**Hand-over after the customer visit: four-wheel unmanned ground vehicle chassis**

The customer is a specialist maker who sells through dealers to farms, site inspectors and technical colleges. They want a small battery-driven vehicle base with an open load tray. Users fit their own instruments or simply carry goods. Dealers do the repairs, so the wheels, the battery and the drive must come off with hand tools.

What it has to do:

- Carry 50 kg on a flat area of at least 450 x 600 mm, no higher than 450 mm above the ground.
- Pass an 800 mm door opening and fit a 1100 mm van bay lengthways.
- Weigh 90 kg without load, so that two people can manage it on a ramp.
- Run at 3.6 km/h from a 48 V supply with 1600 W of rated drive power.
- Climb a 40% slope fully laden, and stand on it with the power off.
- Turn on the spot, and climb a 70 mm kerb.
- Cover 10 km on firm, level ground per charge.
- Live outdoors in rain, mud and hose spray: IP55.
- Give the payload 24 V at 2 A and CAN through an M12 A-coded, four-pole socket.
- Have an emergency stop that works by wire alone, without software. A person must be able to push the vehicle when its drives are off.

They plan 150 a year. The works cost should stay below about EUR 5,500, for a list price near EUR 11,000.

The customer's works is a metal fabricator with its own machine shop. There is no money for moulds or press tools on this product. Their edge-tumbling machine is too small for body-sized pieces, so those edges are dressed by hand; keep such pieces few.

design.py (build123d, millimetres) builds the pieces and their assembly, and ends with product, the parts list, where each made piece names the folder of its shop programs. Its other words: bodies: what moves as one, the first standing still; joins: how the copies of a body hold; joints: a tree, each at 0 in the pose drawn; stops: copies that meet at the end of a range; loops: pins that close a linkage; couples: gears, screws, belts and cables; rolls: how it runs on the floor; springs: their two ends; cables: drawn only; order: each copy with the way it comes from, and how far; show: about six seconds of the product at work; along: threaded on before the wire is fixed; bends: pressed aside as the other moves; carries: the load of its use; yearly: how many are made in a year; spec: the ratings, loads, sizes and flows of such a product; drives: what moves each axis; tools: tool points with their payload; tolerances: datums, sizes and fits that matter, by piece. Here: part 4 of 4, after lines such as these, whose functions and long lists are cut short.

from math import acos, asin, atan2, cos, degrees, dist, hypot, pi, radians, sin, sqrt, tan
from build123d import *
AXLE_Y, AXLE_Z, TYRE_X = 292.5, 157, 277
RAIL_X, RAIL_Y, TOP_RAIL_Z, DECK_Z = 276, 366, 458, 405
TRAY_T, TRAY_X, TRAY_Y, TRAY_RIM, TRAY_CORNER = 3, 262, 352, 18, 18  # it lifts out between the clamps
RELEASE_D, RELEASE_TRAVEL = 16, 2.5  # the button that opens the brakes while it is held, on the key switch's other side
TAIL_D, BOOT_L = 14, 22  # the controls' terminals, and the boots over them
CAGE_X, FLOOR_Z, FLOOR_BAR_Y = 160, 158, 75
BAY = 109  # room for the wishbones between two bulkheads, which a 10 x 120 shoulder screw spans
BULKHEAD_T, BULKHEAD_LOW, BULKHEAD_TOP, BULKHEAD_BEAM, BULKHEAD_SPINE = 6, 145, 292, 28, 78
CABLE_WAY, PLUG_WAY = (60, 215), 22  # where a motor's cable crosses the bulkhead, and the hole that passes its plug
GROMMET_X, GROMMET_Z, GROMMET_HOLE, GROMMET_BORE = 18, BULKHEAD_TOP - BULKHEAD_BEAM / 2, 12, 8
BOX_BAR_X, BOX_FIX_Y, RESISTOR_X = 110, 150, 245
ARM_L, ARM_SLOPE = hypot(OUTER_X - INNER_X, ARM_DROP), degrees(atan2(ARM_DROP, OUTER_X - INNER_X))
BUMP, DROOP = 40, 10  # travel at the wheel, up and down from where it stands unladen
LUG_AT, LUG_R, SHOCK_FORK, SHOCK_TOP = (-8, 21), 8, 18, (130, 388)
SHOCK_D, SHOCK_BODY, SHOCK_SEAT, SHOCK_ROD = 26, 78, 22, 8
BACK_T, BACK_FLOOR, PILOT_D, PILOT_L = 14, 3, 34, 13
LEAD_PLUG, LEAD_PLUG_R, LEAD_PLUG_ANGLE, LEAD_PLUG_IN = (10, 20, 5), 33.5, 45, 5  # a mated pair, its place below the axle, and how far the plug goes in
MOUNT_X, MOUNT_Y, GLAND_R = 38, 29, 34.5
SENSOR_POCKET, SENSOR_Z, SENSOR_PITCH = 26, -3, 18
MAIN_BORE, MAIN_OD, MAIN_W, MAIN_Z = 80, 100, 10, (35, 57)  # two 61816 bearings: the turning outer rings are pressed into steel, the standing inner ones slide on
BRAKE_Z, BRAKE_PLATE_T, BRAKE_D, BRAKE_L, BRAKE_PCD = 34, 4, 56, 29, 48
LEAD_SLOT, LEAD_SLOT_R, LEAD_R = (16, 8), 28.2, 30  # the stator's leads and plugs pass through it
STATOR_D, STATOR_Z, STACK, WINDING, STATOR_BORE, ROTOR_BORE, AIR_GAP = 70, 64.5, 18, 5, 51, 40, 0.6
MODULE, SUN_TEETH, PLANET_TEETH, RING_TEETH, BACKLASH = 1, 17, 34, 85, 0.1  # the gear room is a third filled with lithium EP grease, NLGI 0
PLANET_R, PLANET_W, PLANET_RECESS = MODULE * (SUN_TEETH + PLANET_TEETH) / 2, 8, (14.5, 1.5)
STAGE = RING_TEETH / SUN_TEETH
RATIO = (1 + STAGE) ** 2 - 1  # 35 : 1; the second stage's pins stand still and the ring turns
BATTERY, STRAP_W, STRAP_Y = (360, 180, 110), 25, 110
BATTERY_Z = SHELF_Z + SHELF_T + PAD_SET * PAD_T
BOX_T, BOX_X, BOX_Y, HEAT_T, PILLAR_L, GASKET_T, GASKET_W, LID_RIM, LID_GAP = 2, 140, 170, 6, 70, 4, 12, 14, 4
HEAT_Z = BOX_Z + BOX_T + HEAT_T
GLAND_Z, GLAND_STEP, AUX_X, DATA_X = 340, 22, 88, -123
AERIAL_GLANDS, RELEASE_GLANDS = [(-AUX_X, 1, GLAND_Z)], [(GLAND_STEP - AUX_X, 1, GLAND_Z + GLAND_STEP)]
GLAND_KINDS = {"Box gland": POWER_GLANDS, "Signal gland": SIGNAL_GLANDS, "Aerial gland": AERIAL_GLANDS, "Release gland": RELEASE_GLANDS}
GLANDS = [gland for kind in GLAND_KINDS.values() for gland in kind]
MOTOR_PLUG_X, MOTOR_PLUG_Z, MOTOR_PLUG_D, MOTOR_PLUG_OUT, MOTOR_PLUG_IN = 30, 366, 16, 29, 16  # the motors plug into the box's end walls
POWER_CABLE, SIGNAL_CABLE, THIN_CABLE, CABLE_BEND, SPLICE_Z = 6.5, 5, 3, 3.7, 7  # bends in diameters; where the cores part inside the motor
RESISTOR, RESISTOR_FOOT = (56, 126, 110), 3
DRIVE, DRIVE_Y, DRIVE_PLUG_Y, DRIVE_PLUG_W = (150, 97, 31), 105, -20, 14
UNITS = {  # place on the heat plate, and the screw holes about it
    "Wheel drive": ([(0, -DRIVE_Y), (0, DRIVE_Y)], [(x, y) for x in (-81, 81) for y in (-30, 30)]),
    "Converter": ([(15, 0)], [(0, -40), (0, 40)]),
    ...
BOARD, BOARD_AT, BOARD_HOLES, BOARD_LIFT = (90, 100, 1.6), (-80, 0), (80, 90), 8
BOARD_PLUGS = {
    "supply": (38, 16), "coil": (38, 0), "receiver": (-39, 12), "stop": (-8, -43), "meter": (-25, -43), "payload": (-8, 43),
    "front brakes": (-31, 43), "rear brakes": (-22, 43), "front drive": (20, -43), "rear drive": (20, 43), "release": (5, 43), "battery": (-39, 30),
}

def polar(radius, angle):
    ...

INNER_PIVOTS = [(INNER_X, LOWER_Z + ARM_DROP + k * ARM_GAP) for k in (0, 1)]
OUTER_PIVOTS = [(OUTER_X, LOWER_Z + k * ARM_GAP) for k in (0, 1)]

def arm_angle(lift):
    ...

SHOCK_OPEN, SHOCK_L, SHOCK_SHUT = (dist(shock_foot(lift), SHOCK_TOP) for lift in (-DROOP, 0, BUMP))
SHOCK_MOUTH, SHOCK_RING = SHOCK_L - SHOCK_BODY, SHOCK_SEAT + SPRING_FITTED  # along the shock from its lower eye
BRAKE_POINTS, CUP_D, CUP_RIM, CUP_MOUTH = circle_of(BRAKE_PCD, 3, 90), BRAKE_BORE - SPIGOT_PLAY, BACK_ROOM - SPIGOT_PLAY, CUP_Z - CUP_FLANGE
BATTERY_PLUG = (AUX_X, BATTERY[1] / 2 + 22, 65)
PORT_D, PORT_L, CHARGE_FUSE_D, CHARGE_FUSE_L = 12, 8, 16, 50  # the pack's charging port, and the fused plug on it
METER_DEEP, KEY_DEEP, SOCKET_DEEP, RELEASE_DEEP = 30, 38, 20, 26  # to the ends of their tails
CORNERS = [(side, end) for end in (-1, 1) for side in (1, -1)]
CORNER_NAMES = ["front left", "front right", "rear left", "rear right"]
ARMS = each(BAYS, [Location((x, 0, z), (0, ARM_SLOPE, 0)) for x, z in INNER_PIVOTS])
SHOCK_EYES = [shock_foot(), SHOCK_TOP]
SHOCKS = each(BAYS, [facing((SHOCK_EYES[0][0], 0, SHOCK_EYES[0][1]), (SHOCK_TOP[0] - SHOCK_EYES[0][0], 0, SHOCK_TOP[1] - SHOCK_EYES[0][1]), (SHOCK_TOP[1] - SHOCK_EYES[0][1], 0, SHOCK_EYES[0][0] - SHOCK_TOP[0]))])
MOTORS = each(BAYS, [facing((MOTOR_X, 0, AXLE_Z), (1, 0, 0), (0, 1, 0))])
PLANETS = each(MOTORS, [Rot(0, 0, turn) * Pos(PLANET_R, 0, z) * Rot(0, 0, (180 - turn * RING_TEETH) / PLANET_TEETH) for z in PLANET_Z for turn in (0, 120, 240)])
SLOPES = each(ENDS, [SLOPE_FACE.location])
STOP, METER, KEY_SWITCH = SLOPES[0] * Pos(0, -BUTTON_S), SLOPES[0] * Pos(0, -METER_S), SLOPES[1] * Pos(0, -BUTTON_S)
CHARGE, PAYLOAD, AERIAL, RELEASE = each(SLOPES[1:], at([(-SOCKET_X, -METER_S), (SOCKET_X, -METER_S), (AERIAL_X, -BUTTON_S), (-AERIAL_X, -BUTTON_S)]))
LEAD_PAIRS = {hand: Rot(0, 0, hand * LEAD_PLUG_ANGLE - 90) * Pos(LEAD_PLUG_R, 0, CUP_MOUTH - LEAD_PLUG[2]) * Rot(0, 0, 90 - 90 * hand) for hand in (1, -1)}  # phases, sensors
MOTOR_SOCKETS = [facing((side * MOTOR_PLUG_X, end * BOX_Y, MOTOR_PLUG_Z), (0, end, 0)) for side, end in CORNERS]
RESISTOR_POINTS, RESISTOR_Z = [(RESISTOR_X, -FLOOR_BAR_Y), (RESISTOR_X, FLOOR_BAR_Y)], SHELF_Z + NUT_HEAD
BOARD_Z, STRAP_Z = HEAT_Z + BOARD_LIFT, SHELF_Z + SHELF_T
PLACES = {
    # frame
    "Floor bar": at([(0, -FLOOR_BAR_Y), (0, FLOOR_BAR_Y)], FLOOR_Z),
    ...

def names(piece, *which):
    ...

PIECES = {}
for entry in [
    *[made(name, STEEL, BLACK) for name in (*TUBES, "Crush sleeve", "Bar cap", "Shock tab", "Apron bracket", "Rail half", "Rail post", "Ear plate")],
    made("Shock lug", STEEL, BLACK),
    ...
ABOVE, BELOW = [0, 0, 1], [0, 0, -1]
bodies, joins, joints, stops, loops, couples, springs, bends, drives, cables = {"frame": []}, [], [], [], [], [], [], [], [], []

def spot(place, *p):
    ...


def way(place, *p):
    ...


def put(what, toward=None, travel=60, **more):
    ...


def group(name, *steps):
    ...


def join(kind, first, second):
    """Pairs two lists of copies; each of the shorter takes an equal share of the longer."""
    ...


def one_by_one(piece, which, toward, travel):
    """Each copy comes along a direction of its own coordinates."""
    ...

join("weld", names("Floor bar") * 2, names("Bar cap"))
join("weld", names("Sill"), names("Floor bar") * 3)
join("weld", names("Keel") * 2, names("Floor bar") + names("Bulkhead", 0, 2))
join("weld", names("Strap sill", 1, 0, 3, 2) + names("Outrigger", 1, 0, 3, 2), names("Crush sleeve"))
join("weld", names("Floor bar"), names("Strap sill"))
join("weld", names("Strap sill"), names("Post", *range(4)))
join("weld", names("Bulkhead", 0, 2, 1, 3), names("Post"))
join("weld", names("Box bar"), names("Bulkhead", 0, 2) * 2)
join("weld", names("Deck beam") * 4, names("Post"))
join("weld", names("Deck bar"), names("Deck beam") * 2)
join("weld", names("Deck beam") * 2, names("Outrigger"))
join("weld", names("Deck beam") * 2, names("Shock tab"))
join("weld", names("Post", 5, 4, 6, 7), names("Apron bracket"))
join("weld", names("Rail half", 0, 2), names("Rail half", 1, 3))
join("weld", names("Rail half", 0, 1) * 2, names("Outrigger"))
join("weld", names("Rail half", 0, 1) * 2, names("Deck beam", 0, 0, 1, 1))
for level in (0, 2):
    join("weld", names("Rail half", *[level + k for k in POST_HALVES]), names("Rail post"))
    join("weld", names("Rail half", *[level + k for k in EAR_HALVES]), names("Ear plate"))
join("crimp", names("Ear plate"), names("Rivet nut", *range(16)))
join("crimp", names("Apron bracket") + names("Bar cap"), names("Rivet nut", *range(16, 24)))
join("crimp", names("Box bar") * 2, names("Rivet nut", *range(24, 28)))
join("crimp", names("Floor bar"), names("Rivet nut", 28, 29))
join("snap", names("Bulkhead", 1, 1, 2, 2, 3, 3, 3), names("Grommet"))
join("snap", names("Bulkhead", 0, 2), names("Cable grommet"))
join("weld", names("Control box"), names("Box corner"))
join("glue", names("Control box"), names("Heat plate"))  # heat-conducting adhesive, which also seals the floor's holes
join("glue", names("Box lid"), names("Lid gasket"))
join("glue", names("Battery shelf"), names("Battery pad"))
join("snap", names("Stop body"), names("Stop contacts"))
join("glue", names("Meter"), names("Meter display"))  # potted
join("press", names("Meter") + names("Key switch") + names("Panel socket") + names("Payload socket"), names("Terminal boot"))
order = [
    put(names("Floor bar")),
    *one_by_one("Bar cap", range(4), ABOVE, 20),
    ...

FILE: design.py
# ---------------------------------------------------------------- one corner: wishbones, shock, hub motor and wheel
def corner(c):
    (side, end), name, motor = CORNERS[c], CORNER_NAMES[c], MOTORS[c]
    out, inward, fore, aft = [side, 0, 0], [-side, 0, 0], [0, end, 0], [0, -end, 0]

    def own(piece, *which):
        count = len(PLACES[piece]) // 4
        return names(piece, *[c * count + k for k in which or range(count)])

    def every(*pieces):
        return [copy for piece in pieces for copy in own(piece)]

    def arm(k):
        return own("Inner eye", k) + own("Outer eye", k) + [copy for piece in ("Arm leg", "Inner bush", "Outer bush") for copy in own(piece, 2 * k, 2 * k + 1)]

    def bearing(kind, k):
        return own(f"{kind} bearing inner", k) + own(f"{kind} bearing outer", k)

    def on_pivot(x, z):
        return {"at": [side * x, end * AXLE_Y, z], "axis": [0, -side, 0]}

    lower, upper, carrier, damper, rod, wheel, rotor, spider = (f"{name} {part}" for part in ("lower arm", "upper arm", "carrier", "damper", "damper rod", "wheel", "rotor", "spider"))
    planets = [f"{name} planet {k + 1}" for k in range(6)]
    bodies.update({
        lower: arm(0),
        upper: arm(1) + own("Shock lug") + own("Shock sleeve", 0) + own("Shock bolt", 0) + own("Shock nut", 0),
        carrier: every("Carrier web", "Carrier cheek", "Outer sleeve", "Outer bolt", "Outer washer", "Outer nut", "Motor back", "Motor housing", "Brake plate", "Stator", "End winding", "Hall board", "Brake coil", "Output pin",
                       "Rotor bearing outer", "Wheel bearing inner", "Circlip", "Back O-ring", "Encoder board", "Encoder screw", "Brake screw", "Back screw", "Mount screw", "Motor gland",
                       "Cup screw", "Wave washer", "Phase plug", "Sensor plug", "Phase socket", "Sensor socket", "Wear ring", "Rotor seal", "Planet cheek", "Cheek dowel", "Cheek screw") + names("Gland seal", c) + own("Sun washer", 0),
        damper: every("Shock body", "Preload ring", "Coil spring"),
        rod: every("Shock rod", "Shock buffer"),
        wheel: every("Hub shell", "Ring gear", "Hub cover", "Wheel bearing outer", "Lip seal", "Hub O-ring", "Hub screw", "Wheel stud", "Wheel nut", "Outer rim", "Inner rim", "Rim ring", "Rim screw", "Valve", "Tyre"),
        rotor: every("Rotor shaft", "Magnet rotor", "Input sun", "Sun clip", "Brake disc", "Key", "Rotor bearing inner", "Magnet holder", "Encoder magnet"),
        spider: every("Spider", "Output sun", "Sun bush", "Spider pin") + own("Sun washer", 1),
        **{planet: own("Planet", k) + own("Planet bush", k) + own("Planet washer", k) for k, planet in enumerate(planets)},
    })

    for kind, first, second in (
        ("weld", "Inner eye", "Arm leg"), ("weld", "Outer eye", "Arm leg"), ("weld", "Carrier web", "Carrier cheek"),  # TIG
        ("press", "Inner eye", "Inner bush"), ("press", "Outer eye", "Outer bush"), ("press", "Shock rod", "Shock buffer"),
        ("glue", "Motor housing", "Stator"), ("glue", "Rotor shaft", "Magnet rotor"), ("press", "Rotor shaft", "Magnet holder"), ("glue", "Magnet holder", "Encoder magnet"),
        ("glue", "Brake plate", "Phase socket"), ("glue", "Brake plate", "Sensor socket"),  # a dab of silicone under each
        ("press", "Phase socket", "Phase plug"), ("press", "Sensor socket", "Sensor plug"),  # their sprung contacts grip
        ("press", "Motor housing", "Wear ring"), ("press", "Motor housing", "Rotor seal"), ("press", "Motor housing", "Cheek dowel"),
        ("press", "Planet cheek", "Output pin"), ("snap", "Motor housing", "Circlip"), ("press", "Brake plate", "Wave washer"),
        ("press", "Rotor shaft", "Rotor bearing inner"), ("snap", "Rotor shaft", "Sun clip"), ("press", "Planet", "Planet bush"),
        ("press", "Spider", "Output sun"), ("press", "Spider", "Spider pin"), ("press", "Output sun", "Sun bush"),
        ("press", "Hub shell", "Wheel bearing outer"), ("press", "Hub shell", "Lip seal"), ("press", "Hub cover", "Wheel stud"),
        ("press", "Outer rim", "Tyre"), ("press", "Inner rim", "Tyre"),  # air presses the beads on the flanges with 3 kN, which holds about 280 N m
        ("press", "Outer rim", "Valve"),  # the valve belongs to the tube, goes in with it and only passes through the rim
    ):
        join(kind, own(first), own(second))
    join("weld", own("Outer eye", 1), own("Shock lug"))

    axle = {"type": "hinge", "at": spot(motor, 0, 0, MAIN_Z[1]), "axis": [1, 0, 0]}
    swing = [round(ARM_SLOPE - arm_angle(travel), 2) for travel in (-DROOP, BUMP)]
    joints.extend([
        {"name": f"{name} suspension", "type": "hinge", "on": "frame", "moves": lower, **on_pivot(*INNER_PIVOTS[0]), "range": swing, "holds_by": "load"},  # the coil spring carries it; below 0 the wheel droops into a hollow
        {"name": carrier, "type": "hinge", "on": lower, "moves": carrier, **on_pivot(*OUTER_PIVOTS[0])},
        {"name": upper, "type": "hinge", "on": "frame", "moves": upper, **on_pivot(*INNER_PIVOTS[1])},
        {"name": damper, "type": "hinge", "on": "frame", "moves": damper, **on_pivot(*SHOCK_TOP)},
        {"name": rod, "type": "slide", "on": damper, "moves": rod, "at": spot(SHOCKS[c], 0, 0, SHOCK_MOUTH), "axis": way(SHOCKS[c], *ABOVE), "range": [SHOCK_L - SHOCK_OPEN, SHOCK_L - SHOCK_SHUT]},
        {"name": wheel, "on": carrier, "moves": wheel, **axle},
        {"name": rotor, "on": carrier, "moves": rotor, **axle},
        {"name": spider, "on": carrier, "moves": spider, **axle},
        *[{"name": planet, "on": carrier if k < 3 else spider, "moves": planet, **axle, "at": spot(PLANETS[6 * c + k], 0, 0, PLANET_W / 2)} for k, planet in enumerate(planets)],
    ])
    loops.extend([{"between": [upper, carrier], **on_pivot(*OUTER_PIVOTS[1])}, {"between": [upper, rod], **on_pivot(*SHOCK_EYES[0])}])
    stops.extend({"joint": f"{name} suspension", "at": angle, "between": own(piece) + own("Shock body")} for angle, piece in zip(swing, ("Shock rod", "Shock buffer")))
    bends.append(own("Shock buffer") + own("Shock body"))
    springs.append({"copy": own("Coil spring")[0], "from": [rod, spot(SHOCKS[c], 0, 0, SHOCK_SEAT)], "to": [damper, spot(SHOCKS[c], 0, 0, SHOCK_RING)]})
    turns = [RING_TEETH / PLANET_TEETH * (1 if k < 3 else 1 + STAGE) for k in range(6)]  # of each planet on its pin, for one of the wheel
    couples.extend([
        *[{"follows": planet, "drive": wheel, "ratio": turns[k], "between": own("Planet", k) + own("Ring gear"), **({"planet": True} if k > 2 else {})} for k, planet in enumerate(planets)],
        {"follows": spider, "drive": planets[0], "ratio": -STAGE / turns[0], "between": own("Output sun") + own("Planet", 0)},
        {"follows": rotor, "drive": planets[3], "ratio": -RATIO / turns[3], "between": own("Input sun") + own("Planet", 3), "planet": True},
    ])
    drives.append({"joint": wheel, "by": own("Stator") + own("Magnet rotor"), "rated": 36, "peak": 70, "speed": 365, "brake": True})  # 1.25 N m x 35 x 0.86, less the seals' drag; 3.6 km/h

    def arm_group(k):
        ends = [step for piece in ("Inner bush", "Outer bush") for step in one_by_one(piece, (4 * c + 2 * k, 4 * c + 2 * k + 1), ABOVE, 15)]
        along = way(ARMS[2 * c], 1, 0, 0)
        lugs = [put(own("Shock lug"), way(ARMS[2 * c], *ABOVE), 30)] * k
        return group((lower, upper)[k], put(own("Inner eye", k)), put(own("Arm leg", 2 * k, 2 * k + 1), along, 20), put(own("Outer eye", k), along, 20), *lugs, *ends,
                     put(own("Inner sleeve", k), fore, 120), put(own("Outer sleeve", k), fore, 45))

    def bushed(k):
        return group(planets[k], put(own("Planet", k)), put(own("Planet bush", k), inward, 12))

    def planet_set(*which):
        """Each planet is threaded onto its pin, and the pin is pressed into the spider."""
        steps = []
        for k in which:
            pinned = group(f"{planets[k]} on its pin", put(own("Spider pin", k - 3)), put(own("Planet washer", k), inward, 20), bushed(k), put(["@" + planets[k]], inward, 20))
            steps += [pinned, put([f"@{planets[k]} on its pin"], out, 40)]
        return steps

    radial, along_shock = way(motor, 1, 0, 0), way(SHOCKS[c], *ABOVE)
    hub_motor = group(
        f"{name} motor",
        put(own("Motor housing")),
        put(own("Wear ring"), out, 65),
        put(own("Cheek dowel"), out, 15),
        put(own("Rotor seal"), inward, 65),
        put(every("Stator", "End winding", "Hall board"), inward, 60),
        group(rotor, put(own("Rotor shaft")), put(own("Magnet rotor"), out, 65), put(bearing("Rotor", 0), inward, 45), put(bearing("Rotor", 1), out, 45), put(own("Magnet holder"), inward, 10), put(own("Encoder magnet"), inward, 10)),
        put(["@" + rotor], inward, 95),
        group(f"{name} brake plate", put(own("Brake plate")), put(own("Wave washer"), out, 12)),
        put([f"@{name} brake plate"], inward, 50),
        put(own("Cup screw"), inward, 25),
        put(own("Key", 0), path=[[4 * v for v in radial], [50 * v for v in inward]]),
        put(every("Brake coil", "Brake disc"), inward, 40),
        put(own("Brake screw"), inward, 40),
        put(every("Phase socket", "Sensor socket"), inward, 15),
        put(own("Back O-ring"), inward, 20),
        group(f"{name} back", put(own("Motor back")), put(own("Encoder board"), out, 30), put(own("Encoder screw"), out, 30), put(names("Gland seal", c), inward, 20), put(own("Motor gland"), inward, 20)),
        *[step for plug in ("Phase plug", "Sensor plug") for step in one_by_one(plug, [c], (0, 1, 0), 10)],  # in the open, while the back hangs on its leads
        put([f"@{name} back"], inward, 30),
        put(own("Back screw"), inward, 25),
        group(f"{name} shell", put(own("Hub shell")), put(bearing("Wheel", 0), inward, 25), put(bearing("Wheel", 1), out, 45), put(own("Lip seal"), inward, 15)),
        put([f"@{name} shell"], out, 85),
        put(own("Circlip"), out, 35),
        group(f"{name} cheek", put(own("Planet cheek")), put(own("Output pin"), inward, 10), put(own("Planet washer", 0, 1, 2), inward, 20), *[step for k in range(3) for step in (bushed(k), put(["@" + planets[k]], inward, 20))]),
        put([f"@{name} cheek"], out, 40),
        put(own("Cheek screw"), out, 30),
        put(own("Sun washer", 0), out, 30),
        group(spider, put(own("Output sun")), put(own("Sun bush"), out, 15), put(own("Spider"), out, 10), *planet_set(3, 4, 5)),
        put(["@" + spider], out, 30),
        put(own("Sun washer", 1), out, 15),
        put(own("Key", 1), path=[[1.5 * v for v in radial], [20 * v for v in out]]),
        put(own("Input sun"), out, 15),
        put(own("Sun clip"), way(motor, 0, 1, 0), 12),
        group(f"{name} ring", put(own("Ring gear")), put(own("Hub O-ring", 0), inward, 20)),
        put([f"@{name} ring"], out, 30),
        group(f"{name} cover", put(own("Hub cover")), put(own("Wheel stud"), inward, 25), put(own("Hub O-ring", 1), inward, 10)),
        put([f"@{name} cover"], out, 15),
        put(own("Hub screw"), out, 25),
    )
    suspension = group(
        name,
        put(own("Carrier web")),
        put(own("Carrier cheek"), inward, 30),
        hub_motor,
        put([f"@{name} motor"], out, 40),
        put(own("Mount screw"), inward, 25),
        *[step for k in (0, 1) for step in (arm_group(k), put(["@" + (lower, upper)[k]], inward, 40))],
        put(own("Outer bolt"), fore, 65),
        put(own("Outer washer"), aft, 15),
        put(own("Outer nut"), aft, 20),
        group(damper, put(every("Shock body", "Shock rod")), put(own("Shock buffer"), path=[[6 * v for v in along_shock], [30 * v for v in fore]]), put(own("Coil spring"), along_shock, 140), put(own("Preload ring"), along_shock, 45), put(own("Shock sleeve"), fore, 25)),
        put(["@" + damper], along_shock, 30),
        put(own("Shock bolt", 0), fore, 40),
        put(own("Shock nut", 0), aft, 15),
    )
    fitting = [
        suspension,
        put(["@" + name], path=[[0, 0, -25], [side * 260, 0, 0]]),
        put(own("Inner bolt"), fore, 145),
        put(own("Inner washer"), aft, 15),
        put(own("Inner nut"), aft, 20),
        put(own("Shock bolt", 1), fore, 40),
        put(own("Shock nut", 1), aft, 15),
        put(own("Cable grommet"), aft, 15),
    ]
    wheel_on = [
        group(wheel, put(own("Outer rim")), put(own("Rim ring"), out, 60), *one_by_one("Valve", [c], BELOW, 35), put(own("Tyre"), inward, 130), put(own("Inner rim"), inward, 95), put(own("Rim screw"), inward, 90)),
        put(["@" + wheel], out, 110),
        put(own("Wheel nut"), out, 60),
    ]
    return fitting, wheel_on


corner_steps = [corner(c) for c in range(4)]
joints.append({"name": "stop button", "type": "slide", "on": "frame", "moves": "stop head", "at": spot(STOP, 0, 0, 10), "axis": way(STOP, *BELOW), "range": [0, 5], "holds_by": ["Stop head-1", "Stop body-1"]})
stops.append({"joint": "stop button", "at": 5, "between": ["Stop head-1", "Stop body-1"]})
bodies["stop head"] = ["Stop head-1"]
joints.append({"name": "release button", "type": "slide", "on": "frame", "moves": "release button", "at": spot(RELEASE, 0, 0, 1), "axis": way(RELEASE, *BELOW), "range": [0, RELEASE_TRAVEL], "holds_by": "hand"})  # it springs back
stops.append({"joint": "release button", "at": RELEASE_TRAVEL, "between": ["Release button-1", "Release body-1"]})
bodies["release button"] = ["Release button-1"]
front_out, rear_out = way(SLOPES[0], *ABOVE), way(SLOPES[1], *ABOVE)
front_in, rear_in = way(SLOPES[0], *BELOW), way(SLOPES[1], *BELOW)

order += [
    *[step for fitting, wheel_on in corner_steps for step in fitting],
    group("shelf", put(names("Battery shelf")), put(names("Battery pad"), ABOVE, 20), put(names("Battery"), ABOVE, 40), put(names("Charge fuse"), [0, 1, 0], 15), put(names("Battery strap"), ABOVE, 130)),
    put(["@shelf"], [-1, 0, 0], 500),
    put(names("Wide washer", *range(4)), BELOW, 10),
    put(names("Strap bolt"), BELOW, 40),
    put(names("Strap nut"), ABOVE, 15),
    put(names("Brake resistor"), [1, 0, 0], 80),
    put(names("Resistor screw"), ABOVE, 30),
    group("electrics", put(names("Heat plate")), put([copy for unit in (*UNITS, "Board post") for copy in names(unit)], ABOVE, 20), put(names("Unit screw"), ABOVE, 50), put(names("Controller board"), ABOVE, 45), put(names("Board screw"), ABOVE, 45)),
    group("box", put(names("Control box")), put(names("Box corner"), ABOVE, 80), *one_by_one("Gland seal", range(4, 4 + len(GLANDS)), ABOVE, 10),
          *[step for gland in GLAND_KINDS for step in one_by_one(gland, range(len(PLACES[gland])), ABOVE, 15)], *one_by_one("Gland nut", range(len(GLANDS)), ABOVE, 10),
          put(["@electrics"], ABOVE, 90), *one_by_one("Socket seal", range(4), ABOVE, 10), *one_by_one("Motor socket", range(4), BELOW, 20), *one_by_one("Motor socket nut", range(4), ABOVE, 15)),
    put(["@box"], ABOVE, 180),
    put(names("Bonded seal", *range(4)), ABOVE, 180),
    put(names("Box pillar"), ABOVE, 180),
    *[put([plug], path=[[0, end * 10, 0], [0, 0, 120]]) for plug, (side, end) in zip(names("Motor plug"), CORNERS)],
    group("lid", put(names("Box lid")), put(names("Lid gasket"), BELOW, 20)),
    put(["@lid"], ABOVE, 100),
    put(names("Bonded seal", *range(4, 8)), ABOVE, 90),
    put(names("Lid screw"), ABOVE, 90),
    put(names("Tray"), ABOVE, 100),
    put(names("Tray screw"), ABOVE, 60),
    put(names("Wide washer", *range(4, 8)), BELOW, 22),
    put(names("Tray nut"), BELOW, 20),
    group("front", put(names("Front panel")), put(["Meter-1", "Meter display-1"], front_out, 30), put(["Stop body-1", "Stop head-1"], front_out, 55), put(["Meter nut-1", "Switch nut-1"], front_in, 45), put(names("Stop contacts") + names("Terminal boot", 0), front_in, 30)),
    put(["@front"], [0, -1, 0], 120),
    group("rear", put(names("Rear panel")), put(names("Bonded seal", 8), rear_out, 10), put(["Key switch-1", "Panel socket-1", "Payload socket-1", "Aerial-1"], rear_out, 45),
          put(["Release body-1", "Release button-1"], rear_out, 35), put(["Switch nut-2", "Socket nut-1", "Payload nut-1", "Aerial nut-1", "Release nut-1"], rear_in, 40), put(names("Terminal boot", 1, 2, 3), rear_in, 15)),
    put(["@rear"], [0, 1, 0], 120),
    *one_by_one("Side panel", (0, 1), (0, -1, 0), 40),
    put(names("Rail clamp"), ABOVE, 50),
    *one_by_one("Panel washer", range(24), ABOVE, 10),
    *one_by_one("Panel screw", range(24), ABOVE, 30),
    *[step for fitting, wheel_on in corner_steps for step in wheel_on],
]

# ---------------------------------------------------------------- harness
# 48 V   battery, switched on by the key at its 100 A protection board; 100 A plug; 80 A fuse; 100 A contactor; both wheel drives (10 and 6 mm2).
#        Each motor takes 10 A in its phases, and 20 A at its peak; all four at peak torque and full speed draw 53 A from the pack
# Charge  inlet, 10 A fuse on the pack's own port, protection board, which ends the charge at 53.3 V (4.10 V a cell); the charger gives 6 A
# Braking  laden down a 40% grade the motors give back 340 W. At 54.2 V (4.17 V a cell; 4.19 at its upper limit) the chopper, on the drives' side of the
#        contactor, takes it from the pack and burns up to 490 W in the resistor. The pack reports its cells' voltages and temperature over CAN,
#        and the controller slows down and parks if a cell passes 4.20 V or is too cold for the current
# 24 V   converter, 5 A, fed ahead of the contactor through a 5 A fuse; controller board, meter, and the payload socket (2 A)
# SAFE   24 V, 1.7 A, through the stop button's first contact: the contactor's coil and the four brakes (each switched by the board), and the drives' enable.
#        The button so cuts the drives and closes the brakes by wire alone; its second contact tells the controller
# Release  to push the vehicle, a hand holds the button in the rear slope: 2 mA from SAFE close a second switch beside the processor's, which senses this and keeps
#        the drives off. The brakes close when the hand lets go or the stop button is pressed. With a flat pack, 24 V on the payload socket's supply pins
#        stands in for the converter, ahead of the stop button; no lead of the brakes reaches that socket
# 5 V    on the controller board, 0.5 A: receiver and CAN; 3.3 V for its processor. Each drive gives 5 V to its encoders and Hall sensors
# Each wheel's motor (3 x 1 mm2 FEP), brake (0.4 A), Hall sensors and encoder share one hybrid cable, which plugs into the box; from its socket the brake's cores
# go to the board, the others to one axis of the nearer drive. Cores that share a sheath are one cable
def run(body, d, points):
    """Straight lengths from point to point, and a bend at each corner."""
    points = [Vector(p) for p in points]
    ways = [(b - a).normalized() for a, b in zip(points, points[1:])]
    stations = [(points[0], ways[0])]
    for p, a, b in zip(points[1:], ways, ways[1:]):
        lead = CABLE_BEND * d * tan(radians(a.get_angle(b)) / 2)
        stations += [(p - a * lead, a), (p + b * lead, b)]
    return [[body, list(p), list(heading)] for p, heading in [*stations, (points[-1], ways[-1])]]


def cable(d, colour, *points, body="frame", then=()):
    cables.append({"d": d, "finish": f"{colour} rubber", "through": run(body, d, points) + list(then)})


def from_board(plug, z):
    x, y = (a + b for a, b in zip(BOARD_AT, BOARD_PLUGS[plug]))
    return (x, y, BOARD_Z + BOARD[2]), (x, y, z)


def into(control, depth, lead=BOOT_L + 8):
    return spot(control, 0, 0, -depth - lead), spot(control, 0, 0, -depth)


PLUG_Y, PLUG_Z, STUD_Z, LOW, UPPER_Z, OUTSIDE = DRIVE_Y + DRIVE_PLUG_Y - DRIVE_PLUG_W / 2, HEAT_Z + DRIVE[2] + 7.5, 44.5, GLAND_Z - HEAT_Z, GLAND_Z + GLAND_STEP, BOX_Y + 45
HALL_Z, PLUG_END, LEAD_Z = STATOR_Z - STACK - WINDING - 1.2, LEAD_PLUG[1] / 2, CUP_MOUTH - LEAD_PLUG[2] / 2


def to_plug(hand):
    """From the gland round the brake to the phase plug (hand 1) or the sensor plug (-1): 70 of lead, on which the back lifts 50 clear."""
    turns = [(*polar(GLAND_R, 90 - hand * angle), SPLICE_Z) for angle in (5, 35, 65, 95)]
    return [*turns, *[spot(LEAD_PAIRS[hand], 0, y, LEAD_PLUG[2] / 2) for y in (PLUG_END + 4, PLUG_END)]]


def to_socket(hand, across=0):
    return spot(LEAD_PAIRS[hand], hand * across, -PLUG_END, LEAD_PLUG[2] / 2)


for (side, end), name, motor, socket in zip(CORNERS, CORNER_NAMES, MOTORS, MOTOR_SOCKETS):
    x, carrier, outward = side * MOTOR_PLUG_X, f"{name} carrier", way(motor, *ABOVE)
    cable(POWER_CABLE, "black", (x, end * (PLUG_Y + DRIVE_PLUG_W), MOTOR_PLUG_Z), spot(socket, 0, 0, -MOTOR_PLUG_IN))
    over = MOTOR_PLUG_Z + 10
    cable(2, "red", *from_board(f"{name.split()[0]} brakes", over), (x, end * 115, over), (x, end * 140, MOTOR_PLUG_Z + 4.5), (x, end * (BOX_Y - MOTOR_PLUG_IN), MOTOR_PLUG_Z + 4.5))
    down = [(side * CABLE_WAY[0], end * y, CABLE_WAY[1]) for y in (BOX_Y + 16, AXLE_Y - BAY / 4)]
    loop = [[carrier, spot(motor, *p), outward] for p in ((side * end * 14, GLAND_R - 4, -75), (0, GLAND_R, -22), (0, GLAND_R, SPLICE_Z))]  # slack for the wheel's travel
    cable(POWER_CABLE, "black", spot(socket, 0, 0, MOTOR_PLUG_OUT), spot(socket, 0, 0, MOTOR_PLUG_OUT + 34), *down, then=loop)
    # inside the motor the cores lie side by side, 2 thick; the encoder's six are a flat cable
    leads = [(2, colour, points) for hand, colour in ((1, "yellow"), (-1, "grey")) for points in (to_plug(hand), [(3 * hand, -LEAD_R, HALL_Z), (3 * hand, -LEAD_R, LEAD_Z), to_socket(hand, 1)])]
    leads.append((2, "red", [(*polar(BRAKE_D / 2, 255), LEAD_Z), to_socket(-1, -2.5)]))
    leads.append((1, "grey", [(*polar(7, 70), SENSOR_Z + 1.6), (*polar(7, 70), BACK_FLOOR + 0.7), (*polar(29.6, 70), BACK_FLOOR + 0.7), (*polar(29.8, 80), SPLICE_Z), (0, GLAND_R - 2, SPLICE_Z)]))
    for d, colour, points in leads:
        cable(d, colour, *[spot(motor, *p) for p in points], body=carrier)

FUSE, SMALL_FUSE, CONTACTOR, CONVERTER, RECEIVER, CHOPPER = (Pos(*UNITS[name][0][0], HEAT_Z) for name in ("Fuse", "Converter fuse", "Contactor", "Converter", "Receiver", "Brake chopper"))
PACK_Y, PACK_Z = BATTERY_PLUG[1], BATTERY_Z + BATTERY_PLUG[2]
# battery to fuse, fuse to contactor, contactor to the front drive; battery minus to the rear drive; both poles from drive to drive
cable(POWER_CABLE, "red", (AUX_X, PACK_Y, PACK_Z + 10), (AUX_X, OUTSIDE, PACK_Z + 10), (AUX_X, OUTSIDE, GLAND_Z), (AUX_X, BOX_Y - 22, GLAND_Z), spot(FUSE, -6, 38, LOW), spot(FUSE, -6, 26, LOW))
cable(POWER_CABLE, "red", spot(FUSE, 0, -26, LOW), spot(FUSE, 0, -40, LOW), spot(CONTACTOR, 0, 44, STUD_Z), spot(CONTACTOR, 0, 18, STUD_Z))
cable(POWER_CABLE, "red", spot(CONTACTOR, -3, -15, STUD_Z), spot(CONTACTOR, -38, -15, STUD_Z), (67, -PLUG_Y, PLUG_Z))
cable(POWER_CABLE, "black", (AUX_X, PACK_Y, PACK_Z - 10), (AUX_X, OUTSIDE + 8, PACK_Z - 10), (AUX_X, OUTSIDE + 8, UPPER_Z), (AUX_X, BOX_Y - 30, UPPER_Z), (66, PLUG_Y + 32, PLUG_Z), (66, PLUG_Y + 14, PLUG_Z))
for x, colour in ((59, "red"), (53, "black")):
    cable(4.5, colour, (x, -PLUG_Y, PLUG_Z), (x, PLUG_Y, PLUG_Z))
# both poles from the front drive to the chopper, and from it to the resistor
for y, colour in ((PLUG_Y + 4, "red"), (PLUG_Y + 10, "black")):
    cable(2.5, colour, (71, -y, PLUG_Z), (CHOPPER.position.X, -y, PLUG_Z), (CHOPPER.position.X, -y, HEAT_Z + 27))
outside = [(AUX_X, 3 - OUTSIDE, GLAND_Z), (125, 3 - OUTSIDE, GLAND_Z), (185, -150, GLAND_Z), (185, -FLOOR_BAR_Y, GLAND_Z)]
cable(SIGNAL_CABLE, "white", spot(CHOPPER, -8, -26, LOW), spot(CHOPPER, -8, -36, LOW), (AUX_X, 22 - BOX_Y, GLAND_Z), *outside, (RESISTOR_X, -40, GLAND_Z), (RESISTOR_X, -40, RESISTOR_Z + RESISTOR[2]))
# converter: plus through its own fuse, minus, and its 24 V to the board
cable(2.5, "red", spot(CONTACTOR, -3, 15, STUD_Z), spot(SMALL_FUSE, 0, 10, STUD_Z), spot(SMALL_FUSE, 0, 10, 22))
cable(2.5, "red", spot(SMALL_FUSE, -7, -10, 14), spot(CONVERTER, 35, -15, 14))
cable(2.5, "black", (67, PLUG_Y, PLUG_Z), (67, 20, PLUG_Z), (67, 20, GLAND_Z), spot(CONVERTER, 35, 20, LOW))
cable(3.2, "red", *from_board("supply", HEAT_Z + 46), spot(CONVERTER, -31, 16, 46), spot(CONVERTER, -31, 16, 32))
# from the board: contactor's coil, receiver, CAN and enable to both drives
cable(2.5, "blue", *from_board("coil", HEAT_Z + 56), spot(CONTACTOR, 0, 0, 56), spot(CONTACTOR, 0, 0, 36))
cable(2.5, "grey", *from_board("receiver", HEAT_Z + 34), spot(RECEIVER, -18, -58, 34), spot(RECEIVER, -8, -12, 34), spot(RECEIVER, -8, -12, 16))
for plug, end in (("front drive", -1), ("rear drive", 1)):
    cable(5, "purple", *from_board(plug, PLUG_Z), (-60, end * PLUG_Y, PLUG_Z))
# to the panels, where the sealed contact block clips off and the others have push-on terminals inside their boots; key switch and charging inlet go to the battery
FAR_Y = AXLE_Y + BAY / 2 + BULKHEAD_T / 2


def grommet(k, end, shift=0):
    return [(k * GROMMET_X + shift, end * (FAR_Y + off), GROMMET_Z) for off in (-17, 19)]


cable(SIGNAL_CABLE, "black", *from_board("stop", UPPER_Z), (-AUX_X, -OUTSIDE, UPPER_Z), *grommet(-1, -1), spot(STOP, -8, 32, -38), spot(STOP, -8, 19, -38))
cable(SIGNAL_CABLE, "black", *from_board("meter", GLAND_Z + 14), (-105, -90, GLAND_Z + 14), (-AUX_X, -125, GLAND_Z), (-AUX_X, -OUTSIDE, GLAND_Z), *grommet(0, -1), *into(METER, METER_DEEP))
cable(SIGNAL_CABLE, "black", *from_board("payload", UPPER_Z), (-AUX_X, OUTSIDE, UPPER_Z), *grommet(-1, 1, 1.5), *into(PAYLOAD, SOCKET_DEEP))
for k, shift, start, control, depth, lead in ((0, -1.5, PACK_Y, KEY_SWITCH, KEY_DEEP, BOOT_L + 24), (1, 0, BATTERY[1] / 2 + CHARGE_FUSE_L, CHARGE, SOCKET_DEEP, BOOT_L + 8)):
    from_pack = [(k * GROMMET_X + shift, y, z) for y, z in ((start, PACK_Z), (start + 15, PACK_Z), (OUTSIDE - 5, GROMMET_Z), grommet(k, 1)[1][1:])]
    cable(SIGNAL_CABLE, "black", *from_pack, *into(control, depth, lead))
cable(SIGNAL_CABLE, "purple", *from_board("battery", UPPER_Z), (DATA_X, 110, UPPER_Z), (DATA_X, OUTSIDE, UPPER_Z), (DATA_X, OUTSIDE, PACK_Z), (DATA_X, PACK_Y, PACK_Z))
# the aerial's lead shares the payload socket's grommet, and the release button's the key switch's
cable(THIN_CABLE, "brown", spot(RECEIVER, 10, 23, 10), spot(RECEIVER, 10, 33, 10), (-AUX_X, BOX_Y - 22, GLAND_Z), (-AUX_X, OUTSIDE - 10, GLAND_Z), (-GROMMET_X - 2.5, AXLE_Y, GROMMET_Z), grommet(-1, 1, -2.5)[1], *into(AERIAL, 8.2, 30))
release_x = RELEASE_GLANDS[0][0]
past_the_drive = [(BOARD_AT[0] + BOARD_PLUGS["release"][0], 110, UPPER_Z), (release_x, BOX_Y - 25, UPPER_Z), (release_x, OUTSIDE, UPPER_Z)]
cable(THIN_CABLE, "blue", *from_board("release", UPPER_Z), *past_the_drive, (2.5, AXLE_Y, GROMMET_Z + 10), *grommet(0, 1, 2.5), *into(RELEASE, RELEASE_DEEP, 20))


product = {
    "name": "Four-wheel mini UGV chassis",
    "yearly": 150,
    "pieces": PIECES,
    "bodies": bodies,
    "joins": joins,
    "joints": joints,
    "stops": stops,
    "loops": loops,
    "couples": couples,
    "springs": springs,
    "bends": bends,
    "drives": drives,
    "cables": cables,
    "order": order,
    "tolerances": {"together": [["Motor housing", "Planet cheek"]]},
    "rolls": {"along": [0, -1, 0], "wheels": [[f"{name} wheel", tyre] for name, tyre in zip(CORNER_NAMES, names("Tyre"))]},
    "tools": [{"on": "Tray-1", "at": [0, 0, DECK_Z + TRAY_T], "payload_kg": 50}],
    "carries": [{"on": ["Tray-1"], "newtons": 490}],
    "show": [
        {"move": {"roll": 600}, "seconds": 2},
        {"move": {f"{name} suspension": 12 for name in CORNER_NAMES[:2]}, "seconds": 0.6},
        {"move": {f"{name} suspension": 12 * (k > 1) for k, name in enumerate(CORNER_NAMES)}, "seconds": 0.6},
        {"move": {f"{name} suspension": 0 for name in CORNER_NAMES[2:]}, "seconds": 0.6},
        {"move": {"roll": 0}, "seconds": 2},
        {"move": {"stop button": 5}, "seconds": 0.4},
    ],
    "spec": {"size": [810, 1000, 445], "grams": 90000, "volts": 48, "watts": 1600, "ip": 55},
}
